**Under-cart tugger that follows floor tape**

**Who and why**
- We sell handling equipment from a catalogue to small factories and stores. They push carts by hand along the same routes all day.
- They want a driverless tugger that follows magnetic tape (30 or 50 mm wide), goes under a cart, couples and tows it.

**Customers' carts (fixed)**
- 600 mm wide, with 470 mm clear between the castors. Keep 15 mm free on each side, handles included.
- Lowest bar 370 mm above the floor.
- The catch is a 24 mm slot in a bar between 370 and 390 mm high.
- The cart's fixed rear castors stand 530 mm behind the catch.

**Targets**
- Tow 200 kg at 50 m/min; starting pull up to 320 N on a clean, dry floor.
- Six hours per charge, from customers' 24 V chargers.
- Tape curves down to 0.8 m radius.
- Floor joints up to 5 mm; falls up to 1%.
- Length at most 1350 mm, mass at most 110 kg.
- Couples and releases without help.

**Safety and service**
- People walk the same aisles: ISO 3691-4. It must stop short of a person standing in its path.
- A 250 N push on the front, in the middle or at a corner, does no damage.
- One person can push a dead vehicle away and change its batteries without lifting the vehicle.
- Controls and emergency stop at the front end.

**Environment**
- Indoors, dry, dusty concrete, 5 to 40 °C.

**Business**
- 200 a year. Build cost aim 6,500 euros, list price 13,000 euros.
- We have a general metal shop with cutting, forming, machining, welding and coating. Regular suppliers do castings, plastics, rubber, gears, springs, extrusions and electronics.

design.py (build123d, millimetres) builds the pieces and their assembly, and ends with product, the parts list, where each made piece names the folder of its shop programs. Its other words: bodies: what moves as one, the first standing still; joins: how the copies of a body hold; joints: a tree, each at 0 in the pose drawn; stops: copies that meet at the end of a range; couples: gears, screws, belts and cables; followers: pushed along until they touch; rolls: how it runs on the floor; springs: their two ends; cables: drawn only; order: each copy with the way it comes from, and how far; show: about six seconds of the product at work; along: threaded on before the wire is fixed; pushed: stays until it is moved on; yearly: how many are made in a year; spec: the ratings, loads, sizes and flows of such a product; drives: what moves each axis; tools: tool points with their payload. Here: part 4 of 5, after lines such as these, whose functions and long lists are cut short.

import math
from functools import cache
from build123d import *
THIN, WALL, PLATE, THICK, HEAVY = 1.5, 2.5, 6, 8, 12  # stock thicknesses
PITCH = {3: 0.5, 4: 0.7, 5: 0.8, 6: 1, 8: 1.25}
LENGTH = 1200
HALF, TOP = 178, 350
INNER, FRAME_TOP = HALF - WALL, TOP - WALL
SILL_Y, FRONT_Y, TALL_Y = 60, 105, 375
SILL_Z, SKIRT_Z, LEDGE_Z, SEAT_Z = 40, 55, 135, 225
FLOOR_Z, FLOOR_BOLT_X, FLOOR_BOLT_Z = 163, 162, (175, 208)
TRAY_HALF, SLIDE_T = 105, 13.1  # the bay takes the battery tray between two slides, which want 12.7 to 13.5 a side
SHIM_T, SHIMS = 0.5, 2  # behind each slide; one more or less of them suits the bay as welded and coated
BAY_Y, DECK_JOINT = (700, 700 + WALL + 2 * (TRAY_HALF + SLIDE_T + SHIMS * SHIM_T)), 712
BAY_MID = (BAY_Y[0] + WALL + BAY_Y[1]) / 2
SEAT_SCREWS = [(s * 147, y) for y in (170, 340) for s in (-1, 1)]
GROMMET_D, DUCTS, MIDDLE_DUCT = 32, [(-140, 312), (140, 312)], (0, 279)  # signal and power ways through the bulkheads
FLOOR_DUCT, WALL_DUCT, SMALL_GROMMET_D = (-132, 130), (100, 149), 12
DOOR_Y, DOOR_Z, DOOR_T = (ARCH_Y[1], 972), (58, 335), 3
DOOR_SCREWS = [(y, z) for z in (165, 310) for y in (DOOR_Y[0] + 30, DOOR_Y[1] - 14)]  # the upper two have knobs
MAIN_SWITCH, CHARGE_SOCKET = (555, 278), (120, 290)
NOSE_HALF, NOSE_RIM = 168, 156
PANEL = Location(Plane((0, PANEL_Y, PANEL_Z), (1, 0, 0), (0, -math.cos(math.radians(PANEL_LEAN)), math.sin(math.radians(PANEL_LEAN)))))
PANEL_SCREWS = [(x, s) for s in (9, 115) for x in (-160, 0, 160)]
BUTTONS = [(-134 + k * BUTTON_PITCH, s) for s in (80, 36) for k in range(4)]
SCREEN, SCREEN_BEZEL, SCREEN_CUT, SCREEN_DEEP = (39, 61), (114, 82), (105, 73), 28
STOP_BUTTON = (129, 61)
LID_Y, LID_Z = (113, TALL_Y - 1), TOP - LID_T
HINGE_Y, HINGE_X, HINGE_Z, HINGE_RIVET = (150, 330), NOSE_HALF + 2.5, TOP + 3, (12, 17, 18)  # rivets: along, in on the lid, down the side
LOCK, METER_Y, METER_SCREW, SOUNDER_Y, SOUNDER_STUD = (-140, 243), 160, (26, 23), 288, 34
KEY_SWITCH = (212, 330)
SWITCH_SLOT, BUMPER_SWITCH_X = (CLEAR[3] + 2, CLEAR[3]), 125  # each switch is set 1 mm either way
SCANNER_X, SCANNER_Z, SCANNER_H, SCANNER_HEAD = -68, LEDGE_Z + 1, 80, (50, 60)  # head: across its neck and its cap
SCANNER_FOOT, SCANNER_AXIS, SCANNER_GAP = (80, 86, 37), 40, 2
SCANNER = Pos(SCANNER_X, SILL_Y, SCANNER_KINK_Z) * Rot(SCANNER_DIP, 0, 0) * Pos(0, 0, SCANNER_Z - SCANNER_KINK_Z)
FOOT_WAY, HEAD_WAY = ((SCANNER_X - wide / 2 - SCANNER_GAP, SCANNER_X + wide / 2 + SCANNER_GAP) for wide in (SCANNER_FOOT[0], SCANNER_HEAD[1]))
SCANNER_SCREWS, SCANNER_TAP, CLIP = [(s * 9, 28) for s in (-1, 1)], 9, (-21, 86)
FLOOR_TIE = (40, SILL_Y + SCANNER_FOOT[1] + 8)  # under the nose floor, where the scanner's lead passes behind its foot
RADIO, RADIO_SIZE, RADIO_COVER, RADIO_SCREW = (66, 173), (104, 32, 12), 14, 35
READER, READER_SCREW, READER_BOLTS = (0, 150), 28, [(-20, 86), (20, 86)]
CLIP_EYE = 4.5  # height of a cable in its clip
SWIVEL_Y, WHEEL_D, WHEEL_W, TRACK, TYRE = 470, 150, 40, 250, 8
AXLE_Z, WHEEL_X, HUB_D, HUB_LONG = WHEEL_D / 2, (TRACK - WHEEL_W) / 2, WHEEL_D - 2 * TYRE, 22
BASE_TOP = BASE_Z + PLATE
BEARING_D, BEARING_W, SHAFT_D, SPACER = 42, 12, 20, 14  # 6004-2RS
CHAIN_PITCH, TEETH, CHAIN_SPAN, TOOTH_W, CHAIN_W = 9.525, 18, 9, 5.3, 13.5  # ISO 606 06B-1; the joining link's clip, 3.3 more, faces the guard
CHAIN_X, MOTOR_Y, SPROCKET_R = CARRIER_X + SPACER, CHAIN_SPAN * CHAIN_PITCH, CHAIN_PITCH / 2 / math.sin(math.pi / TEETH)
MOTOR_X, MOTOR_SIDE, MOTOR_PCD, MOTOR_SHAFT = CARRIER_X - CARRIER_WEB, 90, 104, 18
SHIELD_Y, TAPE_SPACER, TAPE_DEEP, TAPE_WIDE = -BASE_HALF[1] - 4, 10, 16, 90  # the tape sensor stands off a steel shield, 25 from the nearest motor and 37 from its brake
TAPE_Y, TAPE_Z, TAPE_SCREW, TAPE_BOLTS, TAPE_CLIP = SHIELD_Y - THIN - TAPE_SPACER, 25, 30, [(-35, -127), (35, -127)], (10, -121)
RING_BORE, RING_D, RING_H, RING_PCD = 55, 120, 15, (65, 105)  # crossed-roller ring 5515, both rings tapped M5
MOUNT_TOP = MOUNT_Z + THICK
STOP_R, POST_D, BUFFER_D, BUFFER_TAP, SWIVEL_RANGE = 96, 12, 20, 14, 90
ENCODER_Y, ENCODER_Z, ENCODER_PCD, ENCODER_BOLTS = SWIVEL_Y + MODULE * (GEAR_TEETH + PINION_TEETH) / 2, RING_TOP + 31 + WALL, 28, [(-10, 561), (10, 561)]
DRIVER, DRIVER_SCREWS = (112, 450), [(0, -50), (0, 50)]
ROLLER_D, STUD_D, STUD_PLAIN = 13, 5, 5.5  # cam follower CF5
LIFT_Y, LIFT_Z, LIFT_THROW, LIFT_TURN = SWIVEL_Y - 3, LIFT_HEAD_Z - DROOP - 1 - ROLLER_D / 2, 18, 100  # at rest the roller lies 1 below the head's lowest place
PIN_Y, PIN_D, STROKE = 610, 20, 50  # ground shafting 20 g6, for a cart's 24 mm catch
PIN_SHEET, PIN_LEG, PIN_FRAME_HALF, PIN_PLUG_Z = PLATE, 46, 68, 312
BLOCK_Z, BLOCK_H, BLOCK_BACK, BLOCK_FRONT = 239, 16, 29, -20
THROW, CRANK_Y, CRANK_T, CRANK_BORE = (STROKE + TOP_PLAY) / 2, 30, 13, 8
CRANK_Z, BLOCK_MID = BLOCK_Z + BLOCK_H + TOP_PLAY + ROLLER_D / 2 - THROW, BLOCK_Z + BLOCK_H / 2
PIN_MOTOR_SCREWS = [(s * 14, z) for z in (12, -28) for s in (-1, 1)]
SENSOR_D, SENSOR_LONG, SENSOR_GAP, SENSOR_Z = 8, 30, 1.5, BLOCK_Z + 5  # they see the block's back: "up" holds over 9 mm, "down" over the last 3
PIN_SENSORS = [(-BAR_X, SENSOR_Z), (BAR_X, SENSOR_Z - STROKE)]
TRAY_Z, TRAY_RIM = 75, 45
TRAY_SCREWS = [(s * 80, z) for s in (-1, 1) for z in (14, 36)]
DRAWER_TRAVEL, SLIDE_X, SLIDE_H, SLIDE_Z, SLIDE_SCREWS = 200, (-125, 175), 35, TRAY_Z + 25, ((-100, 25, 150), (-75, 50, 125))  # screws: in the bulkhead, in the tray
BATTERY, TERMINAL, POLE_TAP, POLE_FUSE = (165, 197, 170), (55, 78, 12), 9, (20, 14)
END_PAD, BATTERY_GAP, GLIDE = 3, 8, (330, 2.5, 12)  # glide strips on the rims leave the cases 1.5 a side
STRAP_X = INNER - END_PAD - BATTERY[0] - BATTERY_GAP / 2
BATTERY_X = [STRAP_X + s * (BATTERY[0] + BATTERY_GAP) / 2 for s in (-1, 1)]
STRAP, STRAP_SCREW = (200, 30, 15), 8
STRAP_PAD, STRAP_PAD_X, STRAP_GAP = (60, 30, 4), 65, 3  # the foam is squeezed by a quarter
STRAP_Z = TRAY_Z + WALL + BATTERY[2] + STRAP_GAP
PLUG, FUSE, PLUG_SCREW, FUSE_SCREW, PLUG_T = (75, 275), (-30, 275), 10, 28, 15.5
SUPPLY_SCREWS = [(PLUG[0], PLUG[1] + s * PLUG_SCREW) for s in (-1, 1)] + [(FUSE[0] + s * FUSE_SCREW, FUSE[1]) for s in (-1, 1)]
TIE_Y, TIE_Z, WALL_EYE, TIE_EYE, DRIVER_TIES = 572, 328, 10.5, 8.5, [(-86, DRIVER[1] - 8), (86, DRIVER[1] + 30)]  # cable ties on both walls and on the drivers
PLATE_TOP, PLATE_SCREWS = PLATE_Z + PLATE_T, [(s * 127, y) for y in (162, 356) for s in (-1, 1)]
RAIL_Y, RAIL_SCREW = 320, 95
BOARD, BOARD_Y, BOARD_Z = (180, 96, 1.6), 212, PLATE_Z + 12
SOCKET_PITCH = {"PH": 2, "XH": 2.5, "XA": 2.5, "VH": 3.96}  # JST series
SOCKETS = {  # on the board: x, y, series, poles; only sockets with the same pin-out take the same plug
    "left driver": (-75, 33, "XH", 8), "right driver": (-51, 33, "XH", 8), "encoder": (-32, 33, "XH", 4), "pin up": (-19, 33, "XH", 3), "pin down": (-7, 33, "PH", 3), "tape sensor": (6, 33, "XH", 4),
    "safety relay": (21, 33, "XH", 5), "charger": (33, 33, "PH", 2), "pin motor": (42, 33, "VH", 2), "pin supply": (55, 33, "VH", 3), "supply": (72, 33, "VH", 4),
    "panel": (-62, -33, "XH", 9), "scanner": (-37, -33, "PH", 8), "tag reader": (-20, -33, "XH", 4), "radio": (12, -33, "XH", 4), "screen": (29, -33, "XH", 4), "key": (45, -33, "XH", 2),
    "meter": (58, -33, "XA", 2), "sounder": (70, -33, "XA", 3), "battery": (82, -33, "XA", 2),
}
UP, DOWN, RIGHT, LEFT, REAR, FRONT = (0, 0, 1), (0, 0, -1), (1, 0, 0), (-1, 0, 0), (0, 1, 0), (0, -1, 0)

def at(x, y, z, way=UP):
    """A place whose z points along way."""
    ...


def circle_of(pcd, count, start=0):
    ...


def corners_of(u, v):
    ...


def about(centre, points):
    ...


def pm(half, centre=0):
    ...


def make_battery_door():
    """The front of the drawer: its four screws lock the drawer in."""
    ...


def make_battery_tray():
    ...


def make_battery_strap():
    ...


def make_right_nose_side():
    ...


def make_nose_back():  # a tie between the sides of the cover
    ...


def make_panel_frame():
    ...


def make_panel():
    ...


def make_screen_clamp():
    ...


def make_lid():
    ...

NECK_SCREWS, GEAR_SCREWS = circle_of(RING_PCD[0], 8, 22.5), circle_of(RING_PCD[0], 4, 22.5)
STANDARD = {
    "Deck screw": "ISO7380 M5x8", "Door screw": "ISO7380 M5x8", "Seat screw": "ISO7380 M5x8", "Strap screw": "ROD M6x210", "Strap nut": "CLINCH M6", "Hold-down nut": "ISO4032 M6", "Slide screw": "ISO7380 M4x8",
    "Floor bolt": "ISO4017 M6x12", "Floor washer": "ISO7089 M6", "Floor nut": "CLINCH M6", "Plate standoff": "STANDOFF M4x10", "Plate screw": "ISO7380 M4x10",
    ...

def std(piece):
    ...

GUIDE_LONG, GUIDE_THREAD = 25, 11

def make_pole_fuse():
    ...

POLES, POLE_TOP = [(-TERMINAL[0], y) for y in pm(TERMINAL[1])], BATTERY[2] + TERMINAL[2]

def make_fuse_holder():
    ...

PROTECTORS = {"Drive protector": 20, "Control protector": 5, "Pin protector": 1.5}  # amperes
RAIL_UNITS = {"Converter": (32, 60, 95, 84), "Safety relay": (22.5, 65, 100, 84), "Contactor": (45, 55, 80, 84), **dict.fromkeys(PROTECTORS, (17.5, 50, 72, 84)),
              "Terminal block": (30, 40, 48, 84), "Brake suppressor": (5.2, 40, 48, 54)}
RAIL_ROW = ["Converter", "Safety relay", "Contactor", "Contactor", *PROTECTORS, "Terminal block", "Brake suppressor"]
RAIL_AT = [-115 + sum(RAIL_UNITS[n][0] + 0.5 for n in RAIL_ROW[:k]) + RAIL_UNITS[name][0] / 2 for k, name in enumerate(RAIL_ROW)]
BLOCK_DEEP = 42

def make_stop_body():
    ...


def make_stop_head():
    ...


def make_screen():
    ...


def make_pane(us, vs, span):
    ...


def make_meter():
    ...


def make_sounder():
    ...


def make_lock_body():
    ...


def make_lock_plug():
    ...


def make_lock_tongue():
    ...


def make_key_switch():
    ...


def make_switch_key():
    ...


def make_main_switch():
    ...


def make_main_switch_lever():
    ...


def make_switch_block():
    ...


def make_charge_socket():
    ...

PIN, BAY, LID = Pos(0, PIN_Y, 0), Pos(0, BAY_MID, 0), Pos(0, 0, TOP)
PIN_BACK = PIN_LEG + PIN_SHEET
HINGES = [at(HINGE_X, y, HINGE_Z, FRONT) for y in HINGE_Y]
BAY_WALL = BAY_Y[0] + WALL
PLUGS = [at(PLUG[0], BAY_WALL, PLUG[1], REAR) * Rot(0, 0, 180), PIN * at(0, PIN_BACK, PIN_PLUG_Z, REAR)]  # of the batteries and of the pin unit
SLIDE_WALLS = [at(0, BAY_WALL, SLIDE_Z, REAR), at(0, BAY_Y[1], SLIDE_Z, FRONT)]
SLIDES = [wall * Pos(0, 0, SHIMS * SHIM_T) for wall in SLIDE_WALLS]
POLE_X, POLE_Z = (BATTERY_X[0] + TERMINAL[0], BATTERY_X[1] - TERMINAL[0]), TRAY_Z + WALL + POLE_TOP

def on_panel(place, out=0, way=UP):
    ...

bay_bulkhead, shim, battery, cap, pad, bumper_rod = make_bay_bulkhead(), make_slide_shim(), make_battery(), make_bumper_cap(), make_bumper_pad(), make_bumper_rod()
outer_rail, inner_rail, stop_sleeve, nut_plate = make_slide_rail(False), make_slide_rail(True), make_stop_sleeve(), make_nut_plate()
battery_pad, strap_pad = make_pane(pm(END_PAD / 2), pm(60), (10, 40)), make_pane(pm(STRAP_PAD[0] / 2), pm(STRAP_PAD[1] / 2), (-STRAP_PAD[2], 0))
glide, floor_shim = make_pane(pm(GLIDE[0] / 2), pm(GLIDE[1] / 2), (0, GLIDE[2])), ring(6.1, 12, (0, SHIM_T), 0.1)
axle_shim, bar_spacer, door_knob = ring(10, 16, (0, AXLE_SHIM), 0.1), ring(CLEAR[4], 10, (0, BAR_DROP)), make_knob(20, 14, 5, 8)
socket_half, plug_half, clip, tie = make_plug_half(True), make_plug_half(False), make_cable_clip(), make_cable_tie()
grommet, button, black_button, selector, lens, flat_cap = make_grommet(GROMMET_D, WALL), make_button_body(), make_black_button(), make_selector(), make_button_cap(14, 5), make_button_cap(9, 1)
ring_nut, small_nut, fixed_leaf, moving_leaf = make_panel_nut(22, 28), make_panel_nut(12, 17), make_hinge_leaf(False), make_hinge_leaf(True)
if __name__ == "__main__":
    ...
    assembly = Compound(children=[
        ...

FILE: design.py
        Pos() * make_right_nose_side(),  # Right nose side-1
        Pos(0, LID_Y[1], 0) * make_nose_back(),  # Nose back-1
        PANEL * make_panel_frame(),  # Panel frame-1
        *[at(x, y, SEAT_Z + WALL) * std("Seat screw") for x, y in SEAT_SCREWS],  # Seat screw
        PANEL * make_panel(),  # Panel-1
        *[on_panel(place) * std("Panel screw") for place in PANEL_SCREWS],  # Panel screw
        on_panel(BUTTONS[0]) * button,  # Green lamp-1
        on_panel(BUTTONS[1]) * button,  # Amber lamp-1
        on_panel(BUTTONS[4]) * button,  # Red button-1
        on_panel(BUTTONS[5]) * button,  # Yellow button-1
        on_panel(BUTTONS[0]) * lens,  # Green lens-1
        on_panel(BUTTONS[1]) * lens,  # Amber lens-1
        *[on_panel(BUTTONS[k]) * black_button for k in (2, 6)],  # Black button
        *[on_panel(BUTTONS[k]) * Rot(0, 0, turn) * selector for k, turn in ((3, 45), (7, -45))],  # Selector
        on_panel(BUTTONS[4]) * flat_cap,  # Red cap-1
        on_panel(BUTTONS[5]) * flat_cap,  # Yellow cap-1
        on_panel(STOP_BUTTON) * make_stop_body(),  # Stop body-1
        on_panel(STOP_BUTTON) * make_stop_head(),  # Stop head-1
        *[on_panel(place, -THIN, DOWN) * ring_nut for place in BUTTONS + [STOP_BUTTON]],  # Ring nut
        on_panel(SCREEN) * make_screen(),  # Screen-1
        on_panel(SCREEN) * make_pane(pm(46), pm(27, 2), (2.8, 3.4)),  # Screen glass-1
        on_panel(SCREEN) * make_screen_clamp(),  # Screen clamp-1
        *[on_panel((x, SCREEN[1]), -SCREEN_DEEP - THIN, DOWN) * std("Screen screw") for x in pm(15, SCREEN[0])],  # Screen screw
        at(NOSE_HALF, *KEY_SWITCH, RIGHT) * make_key_switch(),  # Key switch-1
        at(NOSE_HALF, *KEY_SWITCH, RIGHT) * make_switch_key(),  # Switch key-1
        at(NOSE_HALF - WALL, *KEY_SWITCH, LEFT) * small_nut,  # Small ring nut-1
        # lid
        Pos(0, 0, LID_Z) * make_lid(),  # Lid-1
        *[h * fixed_leaf for h in HINGES],  # Fixed leaf
        *[h * moving_leaf for h in HINGES],  # Moving leaf
        *[at(HINGE_X - HINGE_RIVET[1], y, TOP + THIN) * std("Lid rivet") for mid in HINGE_Y for y in pm(HINGE_RIVET[0], mid)],  # Lid rivet
        *[at(NOSE_HALF + THIN, y, HINGE_Z - HINGE_RIVET[2], RIGHT) * std("Side rivet") for mid in HINGE_Y for y in pm(HINGE_RIVET[0], mid)],  # Side rivet
        LID * Pos(0, METER_Y) * make_meter(),  # Meter-1
        LID * Pos(0, METER_Y) * make_pane(pm(22.5), pm(24), (1.7, 2.5)),  # Meter face-1
        *[at(x, METER_Y + y, TOP + 3) * std("Meter screw") for x, y in corners_of(*METER_SCREW)],  # Meter screw
        *[at(x, METER_Y + y, LID_Z, DOWN) * std("Meter nut") for x, y in corners_of(*METER_SCREW)],  # Meter nut
        Pos(0, SOUNDER_Y, LID_Z) * make_sounder(),  # Sounder-1
        *[at(x, SOUNDER_Y, TOP, DOWN) * std("Sounder stud") for x in pm(SOUNDER_STUD)],  # Sounder stud
        *[at(x, SOUNDER_Y, LID_Z - 2, DOWN) * std("Sounder nut") for x in pm(SOUNDER_STUD)],  # Sounder nut
        LID * Pos(*LOCK) * make_lock_body(),  # Lock body-1
        LID * Pos(*LOCK) * make_lock_plug(),  # Lock plug-1
        at(*LOCK, LID_Z, DOWN) * small_nut,  # Small ring nut-2
        LID * Pos(*LOCK) * make_lock_tongue(),  # Lock tongue-1
        at(*LOCK, TOP - 15, DOWN) * std("Tongue screw"),  # Tongue screw-1
        # battery drawer and supply
        *[s * Pos(0, 0, k * SHIM_T) * shim for s in SLIDE_WALLS for k in range(SHIMS)],  # Slide shim
        *[s * outer_rail for s in SLIDES],  # Outer rail
        *[s * inner_rail for s in SLIDES],  # Inner rail
        *[s * Pos(x, 0, z) * std("Slide screw") for xs, z in zip(SLIDE_SCREWS, (1.5, SLIDE_T + WALL)) for s in SLIDES for x in xs],  # Slide screw
        BAY * Pos(0, 0, TRAY_Z) * make_battery_tray(),  # Battery tray-1
        *[BAY * Pos(x, 0, TRAY_Z + WALL) * Rot(0, 0, turn) * battery for x, turn in zip(BATTERY_X, (180, 0))],  # Battery
        *[BAY * Pos(x + s * (BATTERY[0] + END_PAD) / 2, 0, TRAY_Z) * battery_pad for x, s in zip(BATTERY_X, (-1, 1))],  # Battery pad
        *[BAY * Pos(STRAP_X, y, TRAY_Z + 2 * WALL) * glide for y in pm(TRAY_HALF - WALL - GLIDE[1] / 2)],  # Glide strip
        BAY * Pos(STRAP_X, 0, STRAP_Z) * make_battery_strap(),  # Battery strap-1
        *[BAY * at(STRAP_X, y, STRAP_Z + STRAP[2] + 12) * std("Strap screw") for y in pm(STRAP_SCREW)],  # Strap screw
        *[BAY * at(STRAP_X, y, STRAP_Z + STRAP[2]) * std("Hold-down nut") for y in pm(STRAP_SCREW)],  # Hold-down nut
        *[BAY * at(STRAP_X, y, TRAY_Z, DOWN) * std("Strap nut") for y in pm(STRAP_SCREW)],  # Strap nut
        *[BAY * Pos(x, 0, STRAP_Z) * strap_pad for x in pm(STRAP_PAD_X, STRAP_X)],  # Strap pad
        BAY * Pos(POLE_X[1], -TERMINAL[1], POLE_Z) * make_pole_fuse(),  # Pole fuse-1
        *[at(INNER, y, z, LEFT) * std("Tray nut") for y, z in about((BAY_MID, TRAY_Z), TRAY_SCREWS)],  # Tray nut
        Pos(HALF, 0, 0) * make_battery_door(),  # Battery door-1
        *[at(HALF + DOOR_T, y, z, RIGHT) * std("Door screw") for y, z in about((BAY_MID, TRAY_Z), TRAY_SCREWS) + DOOR_SCREWS[:2]],  # Door screw
        *[at(HALF + DOOR_T, y, z, RIGHT) * door_knob for y, z in DOOR_SCREWS[2:]],  # Door knob
        PLUGS[0] * socket_half,  # Battery socket-1
        PLUGS[0] * plug_half,  # Battery plug-1
        at(FUSE[0], BAY_WALL, FUSE[1], REAR) * make_fuse_holder(),  # Fuse holder-1
        *[at(x, BAY_WALL + PLUG_T, z, REAR) * std("Plug screw") for x, z in SUPPLY_SCREWS],  # Plug screw
        *[PLUGS[1] * Pos(0, v, PLUG_T) * std("Plug screw") for v in pm(PLUG_SCREW)],  # Plug screw
        at(HALF, *MAIN_SWITCH, RIGHT) * make_main_switch(),  # Main switch-1
        at(HALF, *MAIN_SWITCH, RIGHT) * make_main_switch_lever(),  # Main switch lever-1
        at(INNER, *MAIN_SWITCH, RIGHT) * make_switch_block(),  # Switch block-1
        at(CHARGE_SOCKET[0], LENGTH, CHARGE_SOCKET[1], REAR) * make_charge_socket(),  # Charge socket-1
        at(CHARGE_SOCKET[0], LENGTH - WALL, CHARGE_SOCKET[1], FRONT) * ring_nut,  # Ring nut-10
    ])


# ================================================================ product
BLUE, CREAM, YELLOW, ZINC, ALU = "#14249c paint", "#dcd6c4 paint", "#e0b010 paint", "zinc steel", "aluminium"
S235, DC01, AL_SHEET, AL_BAR, SHAFTING = "mild steel S235", "steel DC01", "aluminium 5052-H32", "aluminium 6061-T6", "hardened shaft steel"
MADE = {
    **dict.fromkeys(["Left side", "Right side", "Front wall", "Nose bulkhead", "Bay bulkhead", "Tail plate", "Swivel plate", "Bay floor", "Castor beam", "Front deck"], (S235, BLUE)),
    **dict.fromkeys(["Left nose side", "Right nose side", "Nose back", "Panel"], (DC01, CREAM)), "Panel frame": (S235, CREAM), "Lid": (AL_SHEET, CREAM),
    **dict.fromkeys(["Bumper pad", "Bumper yoke", "Nut plate", "Base plate", "Cradle", "Rocker block", "Bearing retainer", "End washer", "Encoder bracket", "Pin frame", "Pin block"], (S235, ZINC)),
    **dict.fromkeys(["Nose floor", "Screen clamp", "Chain guard", "Sensor bracket"], (DC01, ZINC)),
    **dict.fromkeys(["Electrical plate", "Reader bracket", "Battery tray"], (AL_SHEET, ALU)),
    **dict.fromkeys(["Wheel carrier", "Wheel hub", "Top plate", "Neck", "Swivel gear", "Bearing spacer", "Stop sleeve", "Battery strap"], (AL_BAR, ALU)),
    **dict.fromkeys(["Shaft spacer", "Stop post"], ("free-cutting steel 11SMnPb30", ZINC)),
    **dict.fromkeys(["Tow pin", "Bumper rod", "Guide rod"], (SHAFTING, "steel")),
    **dict.fromkeys(["Suspension spring", "Bumper spring", "Pin spring"], ("spring steel", "steel")),
    "Crank": ("steel C45", ZINC), "Battery door": (AL_SHEET, BLUE), "Rear deck": (AL_SHEET, BLUE), "Scanner bracket": (S235, BLUE), "Bumper face": (AL_SHEET, YELLOW), "Bumper cap": (AL_SHEET, YELLOW),
    "Wheel shaft": ("alloy steel 42CrMo4", "blackened steel"), "Encoder pinion": ("acetal (POM)", "white plastic"),
    "Drive tyre": ("TPU", "#a8481e plastic"), "Control board": ("FR4", "green plastic"),
    **dict.fromkeys(["Lift shaft", "Lift lever", "Lift crank", "Lift bracket", "Ballast bar"], (S235, ZINC)), **dict.fromkeys(["Rear axle", "Lift rod"], ("free-cutting steel 11SMnPb30", ZINC)),
    "Lift head": ("steel C45", ZINC), "Bumper stop": (AL_SHEET, YELLOW), **dict.fromkeys(["Slide shim", "Spring bar"], (AL_SHEET, ALU)),
}
BLACK, GREY = "black plastic", "grey plastic"


def thread(male, d, starts, way, long, pitch=None):
    return [{"male": male, "d": d, "pitch": pitch or PITCH[d], "from": list(s), "to": list(Vector(s) + Vector(way) * long)} for s in starts]


def on_z(points, z=0):
    return [(u, v, z) for u, v in points]


def bought(name, finish, grams, threads=None, material=None):
    return {"bought": name, "finish": finish, "grams": grams, **({"threads": threads} if threads else {}), **({"material": material} if material else {})}


M22, M12, ORIGIN = thread(True, 22, [(0, 0, 0)], DOWN, 12, 1), thread(True, 12, [(0, 0, 0)], DOWN, 12, 1), [(0, 0, 0)]
GEARMOTOR = "brushless gear motor 24 V 100 W 3000 rpm, 28:1, with Hall sensors and a spring-applied brake 24 V 6 W on its own lead, 5.5 N m at the shaft, with a latching hand release"
COLOURED = {("Green lamp", "Green lens"): "#30d890", ("Amber lamp", "Amber lens"): "#ff9a18", ("Red button", "Red cap"): "#c02028", ("Yellow button", "Yellow cap"): "#d0c030"}
SLEWING, CASTOR, ENCODER = "sealed crossed-roller bearing 55 x 120 x 15, both rings tapped", "wheel 100 x 30, urethane on sealed ball bearings, with a sleeve for a 12 mm axle", "multi-turn absolute encoder 38 mm, 24 V, RS-485"
WORM, FOLLOWER, SNAP_SWITCH = "self-locking worm gear motor 24 V 20 W, 27 rpm, 3 N m", "cam follower CF5, 13 mm", "V-size snap-action limit switch, 24 V 3 A"
TOUCH, METER, E_STOP = "touch screen 3.8 inch, 24 V 4 W, RS-485", "battery meter 24 V", "emergency stop button 40 mm, latching, two NC contacts, 24 V"
HINGE, CAM_LOCK, KEYED = "stainless torque hinge 40 mm, 1.2 N m, with a stop at 110 degrees", "quarter-turn cam lock M12", "key switch 12 mm, 24 V"
ISOLATOR, PLUG_PAIR, PIN_PLUG = "rotary main switch operator with detents, 22 mm", "keyed two-pole battery connector 50 A", "keyed eight-pole connector 5 A"
SWIVEL_CASTOR, DRAWER_SLIDE = "swivel castor 50 x 20, 60 kg, urethane on sealed ball bearings", "telescopic ball slide 35 x 300 for a side space of 12.7 to 13.5, 200 travel, with end stops, 50 kg a pair"
MODEM = "radio modem 2.4 GHz, 24 V 1 W"
BOUGHT = {
    "Gearhead": bought(GEARMOTOR, ALU, 1350, thread(False, 8, on_z(circle_of(MOTOR_PCD, 4, 45)), DOWN, 16)),
    "Drive motor": bought(GEARMOTOR, "black paint", 1300), "Motor brake": bought(GEARMOTOR, "dark grey paint", 450), "Brake lever": bought(GEARMOTOR, ZINC, 35), "Gearhead shaft": bought(GEARMOTOR, "steel", 110),
    "Wheel sprocket": bought("sprocket 06B-1, 18 teeth, bore 20 with keyway", "blackened steel", 145, material="steel C45"),
    "Motor sprocket": bought("sprocket 06B-1, 18 teeth, bore 18 with keyway", "blackened steel", 125, thread(False, 5, [(0, -18, (SPACER + TOOTH_W) / 2)], REAR, 9), "steel C45"),
    "Chain": bought("roller chain 06B-1, pitch 9.525, 342.9 mm long", "blackened steel", 140, material="steel C45"),
    "Wheel key": bought("parallel key DIN 6885 A 6 x 6 x 28", "steel", 8, material="steel C45"), "Motor key": bought("parallel key DIN 6885 A 6 x 6 x 14", "steel", 4, material="steel C45"),
    "Bearing inner ring": {"bought": "BEARING 6004"}, "Bearing outer ring": {"bought": "BEARING 6004"},
    "Slewing inner ring": bought(SLEWING, "steel", 330, thread(False, 5, on_z(NECK_SCREWS), UP, RING_H)),
    "Slewing outer ring": bought(SLEWING, "steel", 670, thread(False, 5, on_z(circle_of(RING_PCD[1], 8, 22.5)), UP, RING_H)),
    "Buffer": bought("stop 20 x 20, urethane bonded on a 12 mm steel core tapped M6", BLACK, 20, thread(False, 6, ORIGIN, DOWN, BUFFER_TAP)),
    "Encoder": bought(ENCODER, "black paint", 90, thread(False, 3, on_z(circle_of(ENCODER_PCD, 3, 270)), UP, 6)), "Encoder shaft": bought(ENCODER, "steel", 7),
    "Motor driver": bought("brushless motor driver 24 V, 6 A, 10 A peak, with a torque-off input, two contacts that close below a measured speed, RS-485", "dark grey paint", 300),
    "Tape sensor": bought("magnetic tape guide sensor 24 V, 8 points, 5 to 40 mm", BLACK, 90),
    "Tag reader": bought("RFID tag reader 13.56 MHz, 24 V", BLACK, 150, thread(False, 4, on_z([(x, 0) for x in pm(READER_SCREW)]), DOWN, 8)),
    "Scanner": bought("safety laser scanner 80 x 86 x 80, IEC 61496 type 3, PL d, 24 V 6 W, protective field 3 m, 70 ms, with an OSSD pair, warning and status outputs and four field inputs", BLACK, 600,
                      thread(False, 5, [(x, 0, z) for x, z in SCANNER_SCREWS], REAR, SCANNER_TAP)),
    "Radio": bought(MODEM, BLACK, 50, thread(False, 4, on_z([(x, 0) for x in pm(RADIO_SCREW)]), FRONT, 8)), "Radio cover": bought(MODEM, "white plastic", 20),
    **dict.fromkeys(["Cable clip", "Lead clip"], bought("P-clip 6 mm", BLACK, 1)), "Cable tie": bought("cable tie on a self-adhesive mount", "white plastic", 1),
    "Wall tie": bought("cable tie on a mount with an M4 insert", "white plastic", 2, thread(False, 4, ORIGIN, UP, 4.5)),
    "Door knob": bought("knurled knob 20 mm with an M5 x 8 stud", BLACK, 6, thread(True, 5, ORIGIN, DOWN, 8)), "Lever knob": bought("knob 20 mm with an M6 x 6 stud", BLACK, 10, thread(True, 6, ORIGIN, DOWN, PLATE)),
    "Lift bush": bought("flanged plain bush 12 x 14 x 6, acetal", "white plastic", 1, material="acetal (POM)"), "Cross pin": bought("spring pin ISO 8752 4 x 24", "blackened steel", 1.5, material="spring steel"),
    "Bar spacer": bought("aluminium spacer 4.5 x 10 x 15", ALU, 2.5, material=AL_BAR), "Axle shim": bought("shim ring DIN 988 10 x 16 x 0.5", "steel", 0.5, material=DC01),
    "Floor shim": bought("shim ring DIN 988 6 x 12 x 0.5", "steel", 0.3, material=DC01),

    "Bumper bushing": bought("long flanged linear ball bushing LMK12LUU", "steel", 105), "Guide bushing": bought("centre-flange linear ball bushing LMKC16LUU, sealed", "steel", 195),
    "Pin bushing": bought("flanged guide bush 20 x 32 x 80, graphite-plugged bronze in an aluminium housing", ALU, 220),
    "Rocker bush": bought("wrapped flanged bush 8 x 10 x 9.5, PTFE-lined bronze", "bronze", 3, material="phosphor bronze"),
    "Bump ring": bought("urethane washer 15.5 x 28 x 6", BLACK, 3, material="TPU"), "Sensor spacer": bought("aluminium spacer 4.5 x 12 x 10", ALU, 2.6, material=AL_BAR),
    "Limit screw": bought("shoulder screw ISO 7379 8 x 70, M6", "blackened steel", 35, thread(True, 6, ORIGIN, DOWN, GUIDE_THREAD)),
    "Pin sensor": bought("inductive proximity sensor M8 x 30, 2 mm, 24 V, NPN", "chrome", 12, thread(True, SENSOR_D, ORIGIN, UP, SENSOR_LONG, 1)),
    "Wiper": bought("rod wiper 20 x 28 x 6", "black rubber", 2, material="rubber NBR"), "Pin buffer": bought("urethane washer 19.5 x 32 x 6.5, 90 Shore A", BLACK, 4, material="TPU"),
    "Limit switch": bought(SNAP_SWITCH, BLACK, 7), "Switch plunger": bought(SNAP_SWITCH, "red plastic", 0.2),
    "Lock washer": bought("wedge lock washer pair M8", ZINC, 2, material="steel C45"),
    "Pin motor": bought(WORM, ZINC, 350, thread(False, 4, on_z(PIN_MOTOR_SCREWS), DOWN, 8)), "Pin motor shaft": bought(WORM, "steel", 14),
    "Follower stud": bought(FOLLOWER, "steel", 4, thread(True, STUD_D, [(0, 0, -STUD_PLAIN)], DOWN, CRANK_T - STUD_PLAIN)), "Follower roller": bought(FOLLOWER, "steel", 6),
    "Shoulder screw": bought("shoulder screw ISO 7379 8 x 25, M6", "blackened steel", 17, thread(True, 6, ORIGIN, DOWN, GUIDE_THREAD)),
    "Spring anchor": bought("spring anchor post M4 with an eye", "steel", 2, thread(True, 4, ORIGIN, DOWN, PIN_SHEET)),
    "Castor sleeve": bought(CASTOR, "steel", 30), "Castor wheel": bought(CASTOR, ALU, 330), "Castor tyre": bought(CASTOR, "#a8481e plastic", 90),
    "Front castor plate": bought(SWIVEL_CASTOR, ZINC, 80), "Front castor fork": bought(SWIVEL_CASTOR, ZINC, 90), "Front castor wheel": bought(SWIVEL_CASTOR, "#a8481e plastic", 55),
    "Outer rail": bought(DRAWER_SLIDE, ZINC, 170), "Inner rail": bought(DRAWER_SLIDE, ZINC, 110, thread(False, 4, on_z([(x, 0) for x in SLIDE_SCREWS[1]], SLIDE_T), DOWN, SLIDE_T - 5)),
    "Battery": bought("gel lead-acid battery 12 V 40 Ah with terminal covers", "dark grey plastic", 13000, thread(False, 6, on_z(POLES, POLE_TOP), DOWN, POLE_TAP)),
    "Pole fuse": bought("covered battery terminal fuse 58 V 50 A with its M6 bolt", "red plastic", 30, thread(True, 6, ORIGIN, DOWN, POLE_TAP - 1)),
    "Battery pad": bought("self-adhesive rubber strip 120 x 30 x 3", "black rubber", 13, material="rubber EPDM"),
    "Strap pad": bought("self-adhesive foam pad 60 x 30 x 4", "black rubber", 1.5, material="foam"),
    "Glide strip": bought("self-adhesive rigid PVC strip 330 x 12 x 2.5", "white plastic", 14, material="PVC"),
    "Pin unit socket": bought(PIN_PLUG, GREY, 20), "Pin unit plug": bought(PIN_PLUG, GREY, 20),
    "Battery socket": bought(PLUG_PAIR, "red plastic", 40), "Battery plug": bought(PLUG_PAIR, "red plastic", 40), "Fuse holder": bought("covered holder with two 32 V fuses, 30 A for the vehicle and 10 A for the charger", BLACK, 45),
    "Main switch": bought(ISOLATOR, "#101a60 plastic", 20, M22), "Main switch lever": bought(ISOLATOR, BLACK, 12),
    "Switch block": bought("main switch contact block 24 V 40 A", GREY, 130, thread(False, 22, ORIGIN, DOWN, 14, 1)),
    "Charge socket": bought("keyed three-pole charging socket 24 V 10 A, with a pilot contact", BLACK, 30, M22),
    "DIN rail": bought("DIN rail TH 35 x 7.5, 250 long", ZINC, 89, material=DC01),
    "Converter": bought("DC converter 24 V to 24 V 60 W, rail mount", GREY, 220),
    "Safety relay": bought("safety relay 24 V, PL e, with two two-channel inputs, one for contacts with a monitored manual reset and one for an OSSD pair with an automatic reset, rail mount", "yellow plastic", 170),
    "Contactor": bought("two-pole DC contactor 24 V 25 A with an NC mirror contact, rail mount", "dark grey plastic", 300),
    **{name: bought(f"circuit protector 24 V {amps} A, rail mount", "white plastic", 90) for name, amps in PROTECTORS.items()},
    "Terminal block": bought("terminal block 32 A, rail mount", GREY, 60),
    "Brake suppressor": bought("suppressor terminal for DC coils 24 V 1 A, a diode and a 24 V Zener diode in series, rail mount", GREY, 10),
    "Grommet": bought("grommet for a 32 mm hole in 2.5 mm sheet", "black rubber", 3, material="rubber EPDM"),
    "Floor grommet": bought("grommet for a 32 mm hole in 1.5 mm sheet", "black rubber", 3, material="rubber EPDM"),
    "Wall grommet": bought("grommet for a 12 mm hole in 2.5 mm sheet", "black rubber", 1, material="rubber EPDM"),
    "Black button": bought("black button 22 mm, 24 V", BLACK, 27, M22), "Selector": bought("selector switch 22 mm, 24 V", BLACK, 29, M22),
    **{body: bought(f"{body.lower()} 22 mm, 24 V", BLACK, 25, M22) for body, _ in COLOURED},
    **{cap: bought(f"{body.lower()} 22 mm, 24 V", colour + " plastic", 2) for (body, cap), colour in COLOURED.items()},
    "Stop body": bought(E_STOP, "#d8c020 plastic", 40, M22), "Stop head": bought(E_STOP, "#a81420 plastic", 12),
    "Ring nut": bought("ring nut M22 x 1", BLACK, 2, thread(False, 22, ORIGIN, UP, 4, 1)), "Small ring nut": bought("ring nut M12 x 1", "chrome", 3, thread(False, 12, ORIGIN, UP, 4, 1)),
    "Screen": bought(TOUCH, "#9a9aa0 plastic", 180, thread(False, 4, on_z([(x, 0) for x in pm(15)], -SCREEN_DEEP), UP, 9)), "Screen glass": bought(TOUCH, "#6a78e8 plastic", 10),
    "Meter": bought(METER, BLACK, 50), "Meter face": bought(METER, "#e4dcb4 plastic", 3), "Sounder": bought("melody sounder 24 V 2 W", BLACK, 50),
    "Key switch": bought(KEYED, "chrome", 18, M12), "Switch key": bought(KEYED, "#14301e plastic", 5),
    "Fixed leaf": bought(HINGE, "stainless steel", 16, material="stainless steel 304"), "Moving leaf": bought(HINGE, "stainless steel", 12, material="stainless steel 304"),
    "Lock body": bought(CAM_LOCK, "chrome", 8, M12), "Lock plug": bought(CAM_LOCK, "chrome", 5, thread(False, 3, [(0, 0, -15)], UP, 8)),
    "Lock tongue": bought("cranked cam for a cam lock", ZINC, 8, material=DC01),
}


def c(name, *numbers):
    """Copies of a piece: c("Pin", 3) is the first three, c("Pin", 2, 4) the second to the fourth."""
    first, last = (1, *(numbers or (1,)))[-2:]
    return [f"{name}-{k}" for k in range(first, last + 1)]


def each(number, *names):
    return [f"{name}-{number}" for name in names]


def put(copies, way=None, travel=40, **more):
    return {"put": [copies] if isinstance(copies, str) else copies, **({"from": list(way), "travel": travel} if way else {}), **more}


def group(name, *steps):
    return {"group": name, "steps": list(steps)}


def back(way):
    return tuple(-v for v in way)


def drive_unit(k, out):
    """Carrier, bearings, shaft, gearmotor and chain of one side."""
    a, b, inward, ahead = 2 * k - 1, 2 * k, back(out), (0, out[0], 0)
    return group(
        f"drive unit {k}", put(f"Wheel carrier-{k}"), put(c("Carrier dowel", a, b), UP), put(each(a, "Bearing outer ring", "Bearing inner ring"), out, 60),
        put(each(k, "Bearing spacer") + each(a, "Shaft spacer"), out), put(each(b, "Bearing outer ring", "Bearing inner ring"), out), put(f"Bearing retainer-{k}", out),
        put(c("Retainer screw", 4 * k - 3, 4 * k), out), put(f"Wheel shaft-{k}", inward, 110), put(f"Shaft spacer-{b}", out, 60), put(f"Wheel key-{k}", ahead, 20),
        put(f"Wheel sprocket-{k}", out, 50), put(each(k, "Gearhead", "Drive motor", "Motor brake", "Brake lever", "Gearhead shaft"), inward, 70), put(c("Motor washer", 4 * k - 3, 4 * k), out, 60),
        put(c("Motor bolt", 4 * k - 3, 4 * k), out, 60),
        put(f"Motor key-{k}", ahead, 60), put(f"Motor sprocket-{k}", out, 60), put(f"Sprocket screw-{k}", UP, 60), put(f"Chain-{k}", in_place="opened"))


def wheel(k, out):
    return [put(f"Chain guard-{k}", out, 60), put(c("Guard screw", 2 * k - 1, 2 * k), UP), group(f"wheel {k}", put(f"Wheel hub-{k}"), put(f"Drive tyre-{k}", in_place="poured")),  # it is moulded on
            put(f"@wheel {k}", out, 50), put(f"End washer-{k}", out), put(f"Lock washer-{k}", out), put(f"Wheel bolt-{k}", out)]


def wheel_body(k):
    return each(k, "Wheel shaft", "Wheel key", "Wheel sprocket", "Wheel hub", "Drive tyre", "End washer", "Lock washer", "Wheel bolt") + c("Shaft spacer", 2 * k - 1, 2 * k) + c("Bearing inner ring", 2 * k - 1, 2 * k)


def hinge(name, on, where, axis, limits=None, **more):
    return {"name": name, "type": "hinge", "on": on, "moves": name, "at": list(where), "axis": list(axis), **({"range": list(limits)} if limits else {}), **more}


def slide(name, on, where, axis, limits, **more):
    return {**hinge(name, on, where, axis, limits, **more), "type": "slide"}


def stop(joint, value, *between):
    return {"joint": joint, "at": value, "between": list(between)}


def loom(d, colour, *corners):
    """A cable through corners (x, y, z) of the frame, or (x, y, z, body); each is rounded to four diameters where there is room."""
    points, bodies = [Vector(*q[:3]) for q in corners], [(*q, "frame")[3] for q in corners]
    ways, legs = [(b - a).normalized() for a, b in zip(points, points[1:])], [(b - a).length for a, b in zip(points, points[1:])]
    through = [(bodies[0], points[0], ways[0])]
    for k in range(1, len(points) - 1):
        room = min(legs[k - 1] / (1 if k == 1 else 2), legs[k] / (1 if k == len(legs) - 1 else 2)) - 0.5
        cut = min(max(4 * d * math.tan(math.radians(ways[k - 1].get_angle(ways[k])) / 2), 2 * d), room)
        through += [(bodies[k], points[k] - ways[k - 1] * cut, ways[k - 1]), (bodies[k], points[k] + ways[k] * cut, ways[k])]
    through.append((bodies[-1], points[-1], ways[-1]))
    return {"d": d, "finish": colour + " rubber", "through": [[body, [round(v, 1) for v in q], [round(v, 3) for v in way]] for body, q, way in through]}


def terminal(unit, side, shift=0, row=32):
    """A terminal of the unit at that place on the rail; side is -1 in front and 1 behind."""
    return RAIL_AT[unit] + shift, RAIL_Y + row * side, PLATE_TOP + RAIL_UNITS[RAIL_ROW[unit]][1]


def socket(name, pole=None):
    """A pole of a socket on the board, or its middle."""
    x, y, series, poles = SOCKETS[name]
    return x + (SOCKET_PITCH[series] * (pole - (poles + 1) / 2) if pole else 0), BOARD_Y + y, BOARD_Z + BOARD[2]


def down_to(end, z):
    return (*end[:2], z), end


def jumper(d, colour, start, end, z):
    return loom(d, colour, start, (*start[:2], z), *down_to(end, z))


def duct(place, y, shift):
    """Straight through a bulkhead's grommet, toward the nose."""
    return [(place[0] + shift[0], y + ahead, place[1] + shift[1]) for ahead in (30, -24)]


def signal(slot, name, *start, near=False):
    """From the drive bay along the left wall to the board. near: it starts right at the duct."""
    before, behind = duct(DUCTS[0], TALL_Y, circle_of(15, 6)[slot])
    return loom(4, "grey", *start, *([] if near else [before]), behind, (behind[0], 290, behind[2]), *down_to(socket(name), behind[2]))


def from_below(slot, d, onward, *start, higher=0):
    """From under the nose, up through the grommet of its floor."""
    x, y = about(FLOOR_DUCT, circle_of(15, 5))[slot]
    return loom(d, "black", *start, (x, y, start[-1][2]), (x, y, OVER_BOARD + higher), *onward)


def from_panel(d, place, deep, end, colour="grey", over=None):
    """over: the height at which it reaches a terminal that stands higher than the button."""
    start, out = (tuple(on_panel(place, -v).position) for v in (deep, deep + 6 * d))
    return loom(d, colour, start, out, *([(end[0], BOARD_Y, over)] if over else []), *down_to(end, over or out[2]))


def from_lid(start, end, colour):
    """Across the lid to its hinges, then down in a loop that lets it open."""
    x, y, z = start
    return loom(2, colour, (*start, "lid"), (135, y, z, "lid"), (135, y, 296, "lid"), (60, y, 296), (60, y - 26, 296), (150, y - 26, 284), (150, 215, 240), *down_to(end, 240))


def motor_lead(s):
    """From a motor up the bore of the swivel, beside the lift rod, and under the lift's crank and shaft through a tie to its driver."""
    y, (tie_x, tie_y), z = SWIVEL_Y + s * BORE_R, DRIVER_TIES[s > 0], MOUNT_TOP + 30 + TIE_EYE
    to_plug = [(DRIVER[0] - 13, tie_y, z)] if s > 0 else [(-DRIVER[0], tie_y, z), (-DRIVER[0], DRIVER[1] + 25, z)]
    return loom(7, "black", (-s * 18, SWIVEL_Y + s * (MOTOR_Y - MOTOR_SIDE / 2 - 6), AXLE_Z, "rocker"), (0, y, AXLE_Z, "rocker"), (0, y, z), (s * 56, tie_y, z), *to_plug)


def brake_lead(s, slot, shift):
    """From a brake under the base plate, up the bore of the swivel and through the middle duct to the terminal block."""
    below = [(-68, MOTOR_Y - 24, AXLE_Z + 24), (-68, 46, 115), (-24, 46, 115), (9, 21, 115), (9, 21, 155)]
    x, z, end = s * BORE_R, MIDDLE_DUCT[1] + slot[1], terminal(7, 1, shift, 39)
    return loom(3, "#c86018", *[(s * u, SWIVEL_Y + s * v, w, "rocker") for u, v, w in below], (x, SWIVEL_Y + s * 3, 190, "swivel"), (x, SWIVEL_Y + s * 3, 283), (x, 425, 283),
                (slot[0], 398, z), (slot[0], end[1], z), *down_to(end, z))


def pin_lead(k, slot, name):
    """From the pin unit's plug in a loop that lets the deck lift, then through the tie on the left wall and over the lift's shaft."""
    (a, b), y, wall = circle_of(5, 3)[k], PIN_REAR + 3 + 4.5 * (k - 1), TIE_EYE - INNER
    return signal(slot, name, (-56, y, PIN_PLUG_Z), (-95, y, PIN_PLUG_Z), (-95, y, 225), (-150, y, 225), (-150, y, TIE_Z + b), *[(wall + a, TIE_Y + d, TIE_Z + b) for d in (40, -40)],
                  (wall + 14 + a, LIFT_Y - 15, TIE_Z + b))


def pair(d, start, end, z):
    """A feed and its return."""
    return [jumper(d, colour, (start[0] + s * d * 0.6, *start[1:]), (end[0] + s * d * 0.6, *end[1:]), z + s * d * 0.6) for s, colour in ((-1, "blue"), (1, "black"))]


POLE_Y, PLUG_Y, DRIVER_TOP, TAPE_LEAD_Z = BAY_MID - TERMINAL[1], BAY_WALL + 8, MOUNT_TOP + 38, BASE_TOP + THIN + CLIP_EYE
SENSOR_END, SENSOR_TURN = (PIN_Y + BLOCK_BACK + SENSOR_GAP + SENSOR_LONG + more for more in (0, 14))
RESET, BORE_R = BUTTONS[5], 14.5  # the yellow button; how far from the swivel's axis the leads go up its bore
PANEL_POLES = [(6, 8), (7, 8), *[(k, 9) for k in range(1, 6)]]  # of all but the reset: lamps return to 24 V, buttons to ground
SWITCH_X, PIN_REAR, OVER_BOARD = INNER - 28, PIN_Y + PIN_BACK + 5, BOARD_Z + 23
OSSD_OUTLET = tuple((SCANNER * Pos(-SCANNER_FOOT[0] / 2, 63, 7)).position)  # on the scanner's left side, inside the chassis
# Supply, all but the scanner's lead:
#   battery, 24 V 40 Ah: link, 50 A pole fuse, plug, 30 A fuse, main switch, protectors; 6 mm2 red and black along the right wall; the 10 A charging socket joins through its own 10 A fuse
#   drive, 24 V 20 A: drive protector, both contactors in series, terminal block, 1.5 mm2 to each of two drivers of 10 A peak; each feeds its motor and Hall sensors by one lead through the swivel
#   brakes, 24 V 0.5 A: converter, the second poles of both contactors, terminal block, a lead of its own to each brake. The drivers' torque-off inputs hang on this rail too.
#     It does not touch the drivers' bus, so a motor that the cart drives cannot hold a brake open. A suppressor across it takes the coils' current at -25 V when the contactors open.
#   pin, 24 V 1.5 A: terminal block, pin protector, the board's MOSFET, pin motor (1 A, 2 A stalled); it does not load the converter
#   control, 24 V 2.5 A: control protector, converter, then board and its sensors (0.9 A), safety relay and both contactor coils (0.5 A) and the brakes; the board makes its own 5 V, 0.5 A
#   battery voltage: from the control protector, ahead of the converter, through a fuse on the board to the meter and the controller, which warns at 23.4 V and parks at 22.8 V
#   RS-485 with 24 V from the board: both drivers, encoder, tape sensor, tag reader, radio, screen
#   inputs of the board: five buttons, key, two pin sensors, the scanner's warning and status, safety relay, charger, four read-backs of the field lines; outputs: two lamps, sounder, two field lines, run relay
#   emergency stop: the two channels of the safety relay's first input run through the stop button and the bumper switches, which the yoke holds closed. Either drops both contactors, and with them drive and brake rails.
#     The relay stays off until the yellow button is pressed and let go; that loop runs through the NC contacts of both contactors, so that a welded contactor bars the restart.
#   people ahead (ISO 3691-4): the safety scanner's OSSD pair runs in a lead of its own to the safety relay's second input, and drops both contactors without the board.
#     It comes on again 2 s after the field is clear; that input resets itself, but only through the contactors' NC contacts.
#     The protective field is 1.1 m wide and reaches 1.5 m past the bumper, the warning field 2.5 m. "Curve" shortens it to 0.5 m below 0.3 m/s, "dock" to 0.27 m below 0.07 m/s, in a strip 0.4 m wide that fits between a cart's castors.
#     Each of these two lines reaches the scanner twice, through a speed contact in either driver, and is read back; a short field takes both channels, and an open one gives the long field.
#   other stops: two relays on the board lie in series in the feed of the contactors' coils. The controller holds the first closed; the charger's plug opens the second by its pilot contact.
#   a sheathed cable with several cores is drawn as one
CABLES = [
    loom(5, "black", *[(x, BAY_MID + TERMINAL[1], POLE_Z + up, "drawer") for x, up in zip((POLE_X[0], *POLE_X, POLE_X[1]), (0, 22, 22, 0))]),
    # both battery leads go slack as the drawer comes out
    loom(5, "black", (POLE_X[0], POLE_Y, POLE_Z, "drawer"), (POLE_X[0], POLE_Y, PLUG[1] + 6, "drawer"), (162, POLE_Y, PLUG[1] + 6), (162, PLUG_Y, PLUG[1] + 6), (PLUG[0] + 56, PLUG_Y, PLUG[1] + 6)),
    loom(5, "red", *[(POLE_X[1] + out, POLE_Y, POLE_Z + POLE_FUSE[1] / 2, "drawer") for out in (POLE_FUSE[0] / 2, 30)], (162, POLE_Y, PLUG[1] - 6), (162, PLUG_Y, PLUG[1] - 6), (PLUG[0] + 56, PLUG_Y, PLUG[1] - 6)),
    loom(5, "red", (PLUG[0] - 32, PLUG_Y, PLUG[1] - 6), (FUSE[0] + 35, PLUG_Y, FUSE[1] - 6)),
    loom(5, "red", (FUSE[0] - 35, PLUG_Y, FUSE[1]), (-90, PLUG_Y, FUSE[1]), (-90, 790, 310), (147, 790, 318), *duct(DUCTS[1], BAY_Y[0], (7, 6))[1:],
         (SWITCH_X, 620, MAIN_SWITCH[1] + 12), (SWITCH_X, MAIN_SWITCH[0] + 24, MAIN_SWITCH[1] + 12)),
    loom(5, "red", (SWITCH_X, MAIN_SWITCH[0] - 24, MAIN_SWITCH[1] + 18), (SWITCH_X, 470, MAIN_SWITCH[1] + 18), duct(DUCTS[1], TALL_Y, (7, 6))[0], (147, RAIL_Y + 18, 318), *down_to(terminal(4, 1, 4, 25), 318)),
    loom(5, "black", (PLUG[0] - 32, PLUG_Y, PLUG[1] + 6), (20, PLUG_Y, PLUG[1] + 6), (20, 775, 302), (133, 775, 318), (133, 680, 318), *[(INNER - WALL_EYE, TIE_Y + d, TIE_Z) for d in (40, -40)],
         (133, 400, 318), (133, RAIL_Y + 30, 312), *down_to(terminal(7, 1, -10, 25), 305)),
    *[loom(4, colour, (CHARGE_SOCKET[0] + s * 4, LENGTH - 28, CHARGE_SOCKET[1] - 2), (CHARGE_SOCKET[0] + s * 4, 1100, CHARGE_SOCKET[1] - 2), *duct(DUCTS[1], BAY_Y[1], (s * 4 - 3, 3)),
           (x, 850, 335), (x, PLUG_Y, 335), (x, PLUG_Y, z)) for s, colour, x, z in ((-1, "red", FUSE[0], FUSE[1] + 13), (1, "black", PLUG[0] - 22, PLUG[1] + 18))],
    loom(3, "grey", (CHARGE_SOCKET[0], LENGTH - 28, CHARGE_SOCKET[1] + 4.5), (CHARGE_SOCKET[0], 1130, CHARGE_SOCKET[1] + 4.5), (148, 1060, 305), *duct(DUCTS[1], BAY_Y[1], (8, -7)), *duct(DUCTS[1], BAY_Y[0], (8, -7)),
         (156, 640, 312), (156, 440, 312), *duct(DUCTS[1], TALL_Y, (8, -7)), (148, 268, 305), *down_to(socket("charger"), 305)),
    jumper(3, "red", terminal(4, 1, -4), terminal(5, 1, 6), 250), jumper(4, "red", terminal(4, -1), terminal(3, -1), 250), jumper(4, "red", terminal(3, 1), terminal(2, 1), 250),
    jumper(4, "red", terminal(2, -1), terminal(7, -1), 266), jumper(2, "red", terminal(7, 1), terminal(6, 1), 246),
    jumper(3, "red", terminal(5, -1), terminal(0, -1, 5), 290), jumper(3, "black", terminal(7, -1, 9), terminal(0, -1, 12), 298),
    *pair(2, terminal(1, 1, 7), terminal(2, 1, -14), 256), *pair(2, terminal(1, 1, 1), terminal(3, 1, -14), 266), *pair(2, terminal(0, 1), terminal(1, 1, -7), 256),
    *pair(2, terminal(0, -1, -6), socket("supply"), 262),
    # reset loop: safety relay, yellow button, the NC contacts of both contactors, and back
    *[from_panel(2, (RESET[0] + side, RESET[1]), BLOCK_DEEP, end, "yellow", 280) for side, end in zip(pm(4), (terminal(1, -1, 0, 39), terminal(2, -1, 17, 39)))],
    jumper(2, "yellow", terminal(2, 1, 17, 25), terminal(3, 1, 17, 25), 244), jumper(2, "yellow", terminal(3, -1, 17, 25), terminal(1, -1, 7, 25), 268),
    # the scanner's input resets from behind the same NC contacts, without the button
    jumper(2, "yellow", terminal(2, -1, 17, 39), terminal(1, -1, 0, 25), 274),
    # brake rail: converter, the second poles of both contactors, terminal block, and its return; the suppressor lies across both
    jumper(2, "#c86018", terminal(0, -1, 12, 39), terminal(3, -1, 9, 39), 286), jumper(2, "#c86018", terminal(3, 1, 9, 39), terminal(2, 1, 9, 39), 250),
    jumper(2, "#c86018", terminal(2, -1, 9, 25), terminal(7, -1, -10, 25), 282), jumper(2, "black", terminal(7, 1, 12, 39), terminal(0, 1, 10, 39), 296),
    jumper(2, "#c86018", terminal(7, -1, -6, 25), terminal(8, -1, 0, 25), 230), jumper(2, "black", terminal(7, 1, 2, 25), terminal(8, 1, 0, 25), 230),
    brake_lead(1, (9, 4), 4), brake_lead(-1, (-6, -9), -4),
    jumper(2, "red", terminal(6, -1), socket("pin supply", 1), 245), jumper(2, "black", terminal(7, -1, -4, 39), socket("pin supply", 2), 238), jumper(4, "grey", terminal(1, -1, 7), socket("safety relay"), 256),
    jumper(2, "red", terminal(5, -1, 0, 39), socket("battery", 1), 252), jumper(2, "black", terminal(7, -1, 4, 39), socket("battery", 2), 252),
    loom(7, "black", (DRIVER[0] - 18, DRIVER[1] - 32, DRIVER_TOP), (DRIVER[0] - 18, DRIVER[1] - 32, 324), (143, 392, 307), (137, 340, 304), (143, RAIL_Y - 39, 280), *down_to(terminal(7, -1, -11, 39), 280)),
    loom(7, "black", (-DRIVER[0] + 18, DRIVER[1] - 32, DRIVER_TOP), (-DRIVER[0] + 18, DRIVER[1] - 32, 316), (-50, DRIVER[1] - 32, 316), (-5, DRIVER[1] - 42, MIDDLE_DUCT[1] + 4), (-5, RAIL_Y + 32, MIDDLE_DUCT[1] + 4),
         *down_to(terminal(7, 1, 9), MIDDLE_DUCT[1] + 4)),
    motor_lead(1), motor_lead(-1),
    loom(5, "grey", *[(x, SWIVEL_Y + y, z, "rocker") for x, y, z in ((0, TAPE_Y - TAPE_DEEP / 2, TAPE_Z + 38), (0, TAPE_Y - TAPE_DEEP / 2, TAPE_LEAD_Z), (0, -100, TAPE_LEAD_Z), (0, -76, 155), (9, -12, 155))],
         (9, SWIVEL_Y - 12, 292), (6, 425, 292), (3, 395, MIDDLE_DUCT[1] - 3), (3, 350, MIDDLE_DUCT[1] - 3), *down_to(socket("tape sensor"), MIDDLE_DUCT[1] - 3)),
    signal(0, "left driver", *[(-DRIVER[0] - 20, DRIVER[1] - 32, z) for z in (DRIVER_TOP, DUCTS[0][1])], near=True),
    signal(1, "right driver", (DRIVER[0] + 18, DRIVER[1] - 32, DRIVER_TOP), (DRIVER[0] + 18, DRIVER[1] - 32, 334), (0, 434, 334), (-136, 434, 328)),
    signal(2, "encoder", (-19, ENCODER_Y, ENCODER_Z + 20), (-70, ENCODER_Y, ENCODER_Z + 20), (-143, 500, 324), (-143, LIFT_Y - 17, 324)),
    pin_lead(0, 3, "pin motor"), pin_lead(1, 4, "pin up"), pin_lead(2, 5, "pin down"),
    loom(4, "black", (0, PIN_REAR + 14, CRANK_Z - 95), (0, PIN_REAR + 14, 120), (88, PIN_REAR + 14, 120), (88, PIN_REAR + 5, PIN_PLUG_Z + 8), (32, PIN_REAR + 5, PIN_PLUG_Z + 8)),
    loom(3, "grey", *[(PIN_SENSORS[0][0], y, PIN_SENSORS[0][1]) for y in (SENSOR_END, SENSOR_TURN)], (PIN_SENSORS[0][0], SENSOR_TURN, 280), (60, SENSOR_TURN, 280), (60, PIN_REAR, PIN_PLUG_Z - 4), (32, PIN_REAR, PIN_PLUG_Z - 4)),
    loom(3, "grey", *[(PIN_SENSORS[1][0], y, PIN_SENSORS[1][1]) for y in (SENSOR_END, SENSOR_TURN)], (76, SENSOR_TURN, 230), (76, PIN_REAR, PIN_PLUG_Z + 2), (32, PIN_REAR, PIN_PLUG_Z + 2)),
    from_below(1, 5, down_to(socket("scanner"), OVER_BOARD), *[(x, CLIP[1] + 10, LEDGE_Z + CLIP_EYE) for x in (SCANNER_X + SCANNER_FOOT[0] / 2, WALL_DUCT[0] - 60)],
               *[(WALL_DUCT[0], y, WALL_DUCT[1]) for y in (80, FLOOR_TIE[1])], *[(FLOOR_TIE[0] + x, FLOOR_TIE[1], FLOOR_Z - TIE_EYE) for x in (15, -15)], (FOOT_WAY[0], FLOOR_TIE[1], WALL_DUCT[1])),
    from_below(4, 4, [(-120, 172, OVER_BOARD + 10), (-114, 204, 270), *down_to(terminal(1, -1, -7, 25), 270)], OSSD_OUTLET, higher=10),
    from_below(0, 4, down_to(socket("tag reader"), OVER_BOARD), (READER[0], READER[1] + 26, SILL_Z + WALL + 8), (READER[0], READER[1] + 26, 110)),
    *[from_below(slot, 4, [(-104, 168, OVER_BOARD), (-104, 204, 262), *down_to(terminal(1, -1, shift), 262)], (x + s * 13.9, 83, 127), (x + s * 36, 83, 127), (x + s * 36, 125, 120))
      for slot, shift, s, x in zip((2, 3), (-8, -3), (-1, 1), pm(BUMPER_SWITCH_X))],
    loom(4, "grey", (RADIO[0], FRONT_Y + 8, RADIO[1]), (RADIO[0], 138, RADIO[1]), (RADIO[0], 138, 210), *down_to(socket("radio"), 210)),
    *[from_panel(2, (x + side, s), BLOCK_DEEP, socket("panel", pole), colour)
      for (x, s), poles in zip([b for b in BUTTONS if b != RESET], PANEL_POLES) for side, pole, colour in zip(pm(4), poles, ("grey", "blue"))],
    from_panel(4, (SCREEN[0] + 40, SCREEN[1]), SCREEN_DEEP, socket("screen")), from_panel(4, STOP_BUTTON, BLOCK_DEEP, terminal(1, -1, 2)),
    loom(3, "grey", (NOSE_HALF - 24, *KEY_SWITCH), (110, *KEY_SWITCH), (110, KEY_SWITCH[0], 270), *down_to(socket("key"), 270)),
    *[from_lid((x, y + 2.5 * s, TOP - deep), socket(name, pole), colour) for name, x, y, deep in (("meter", 20.5, METER_Y + 10, 14), ("sounder", 22, SOUNDER_Y, 18.5))
      for s, pole, colour in ((-1, 1, "red"), (1, 2, "black"))],
]

FACING, SCANNING = tuple(PANEL.z_axis.direction), back(SCANNER.y_axis.direction)
CROSS_MEMBERS = each(1, "Front wall", "Castor beam", "Nose bulkhead", "Swivel plate", "Bay bulkhead", "Bay floor", "Tail plate") + ["Bay bulkhead-2"]
CONTROLS = [n for pair in COLOURED for n in each(1, *pair)] + c("Black button", 2) + c("Selector", 2)
CLINCHED = {  # host: its nuts, studs and standoffs, and the side from which each is pressed in
    "Left side-1": [(c("Deck nut", 16)[::2] + c("Seat nut", 4)[::2], DOWN), (c("Lever stop nut", 2), RIGHT)],
    "Right side-1": [(c("Deck nut", 16)[1::2] + c("Seat nut", 4)[1::2], DOWN), (c("Door nut", 4), LEFT)],
    "Front wall-1": [(c("Bushing nut", 8), FRONT), (c("Bracket nut", 2), REAR), (c("Clip nut"), DOWN)],
    "Bay bulkhead-1": [(c("Plug nut", 4) + c("Slide nut", 3), FRONT)], "Bay bulkhead-2": [(c("Slide nut", 4, 6), REAR)],
    "Nose floor-1": [(c("Floor nut", 5), REAR), (c("Floor nut", 6, 7), FRONT), (c("Plate standoff", 4), DOWN)],
    "Electrical plate-1": [(c("Board standoff", 6) + c("Rail nut", 2), DOWN)], "Lid-1": [(c("Meter nut", 4), DOWN), (c("Sounder stud", 2), UP)],
    "Reader bracket-1": [(c("Reader nut", 2), UP)], "Sensor bracket-1": [(c("Tape sensor nut", 2), REAR)],
    "Battery tray-1": [(c("Strap nut", 2), DOWN), (c("Tray nut", 4), LEFT)],
}
ON_RAIL = [f"{name}-{RAIL_ROW[:k + 1].count(name)}" for k, name in enumerate(RAIL_ROW)]
WHEEL_TORQUE, WHEEL_SPEED = 100 / (3000 * math.pi / 30) * 28 * 0.9, 3000 / 28 * 6  # 8 N m and 107 rpm: 210 N of pull at 50 m/min
SCREW_FINISH = {"Panel screw": "blackened steel", "Tape sensor screw": "stainless steel"}
HANDS, DOOR_LOCKS, SCREW_OUT = ((1, "right"), (-1, "left")), [f"door screw {k}" for k in range(1, 5)], 3600

product = {
    "name": "Tape-guided under-cart tugger AGV",
    "yearly": 200,
    "pieces": {**{name: {"folder": name.lower().replace(" ", "_"), "material": material, "finish": finish} for name, (material, finish) in MADE.items()},
               **{name: {"bought": size, "finish": SCREW_FINISH.get(name, ZINC)} for name, size in STANDARD.items()}, **BOUGHT},
    "bodies": {  # buttons, selectors and key are drawn without their travel
        "frame": ["Left side-1"],
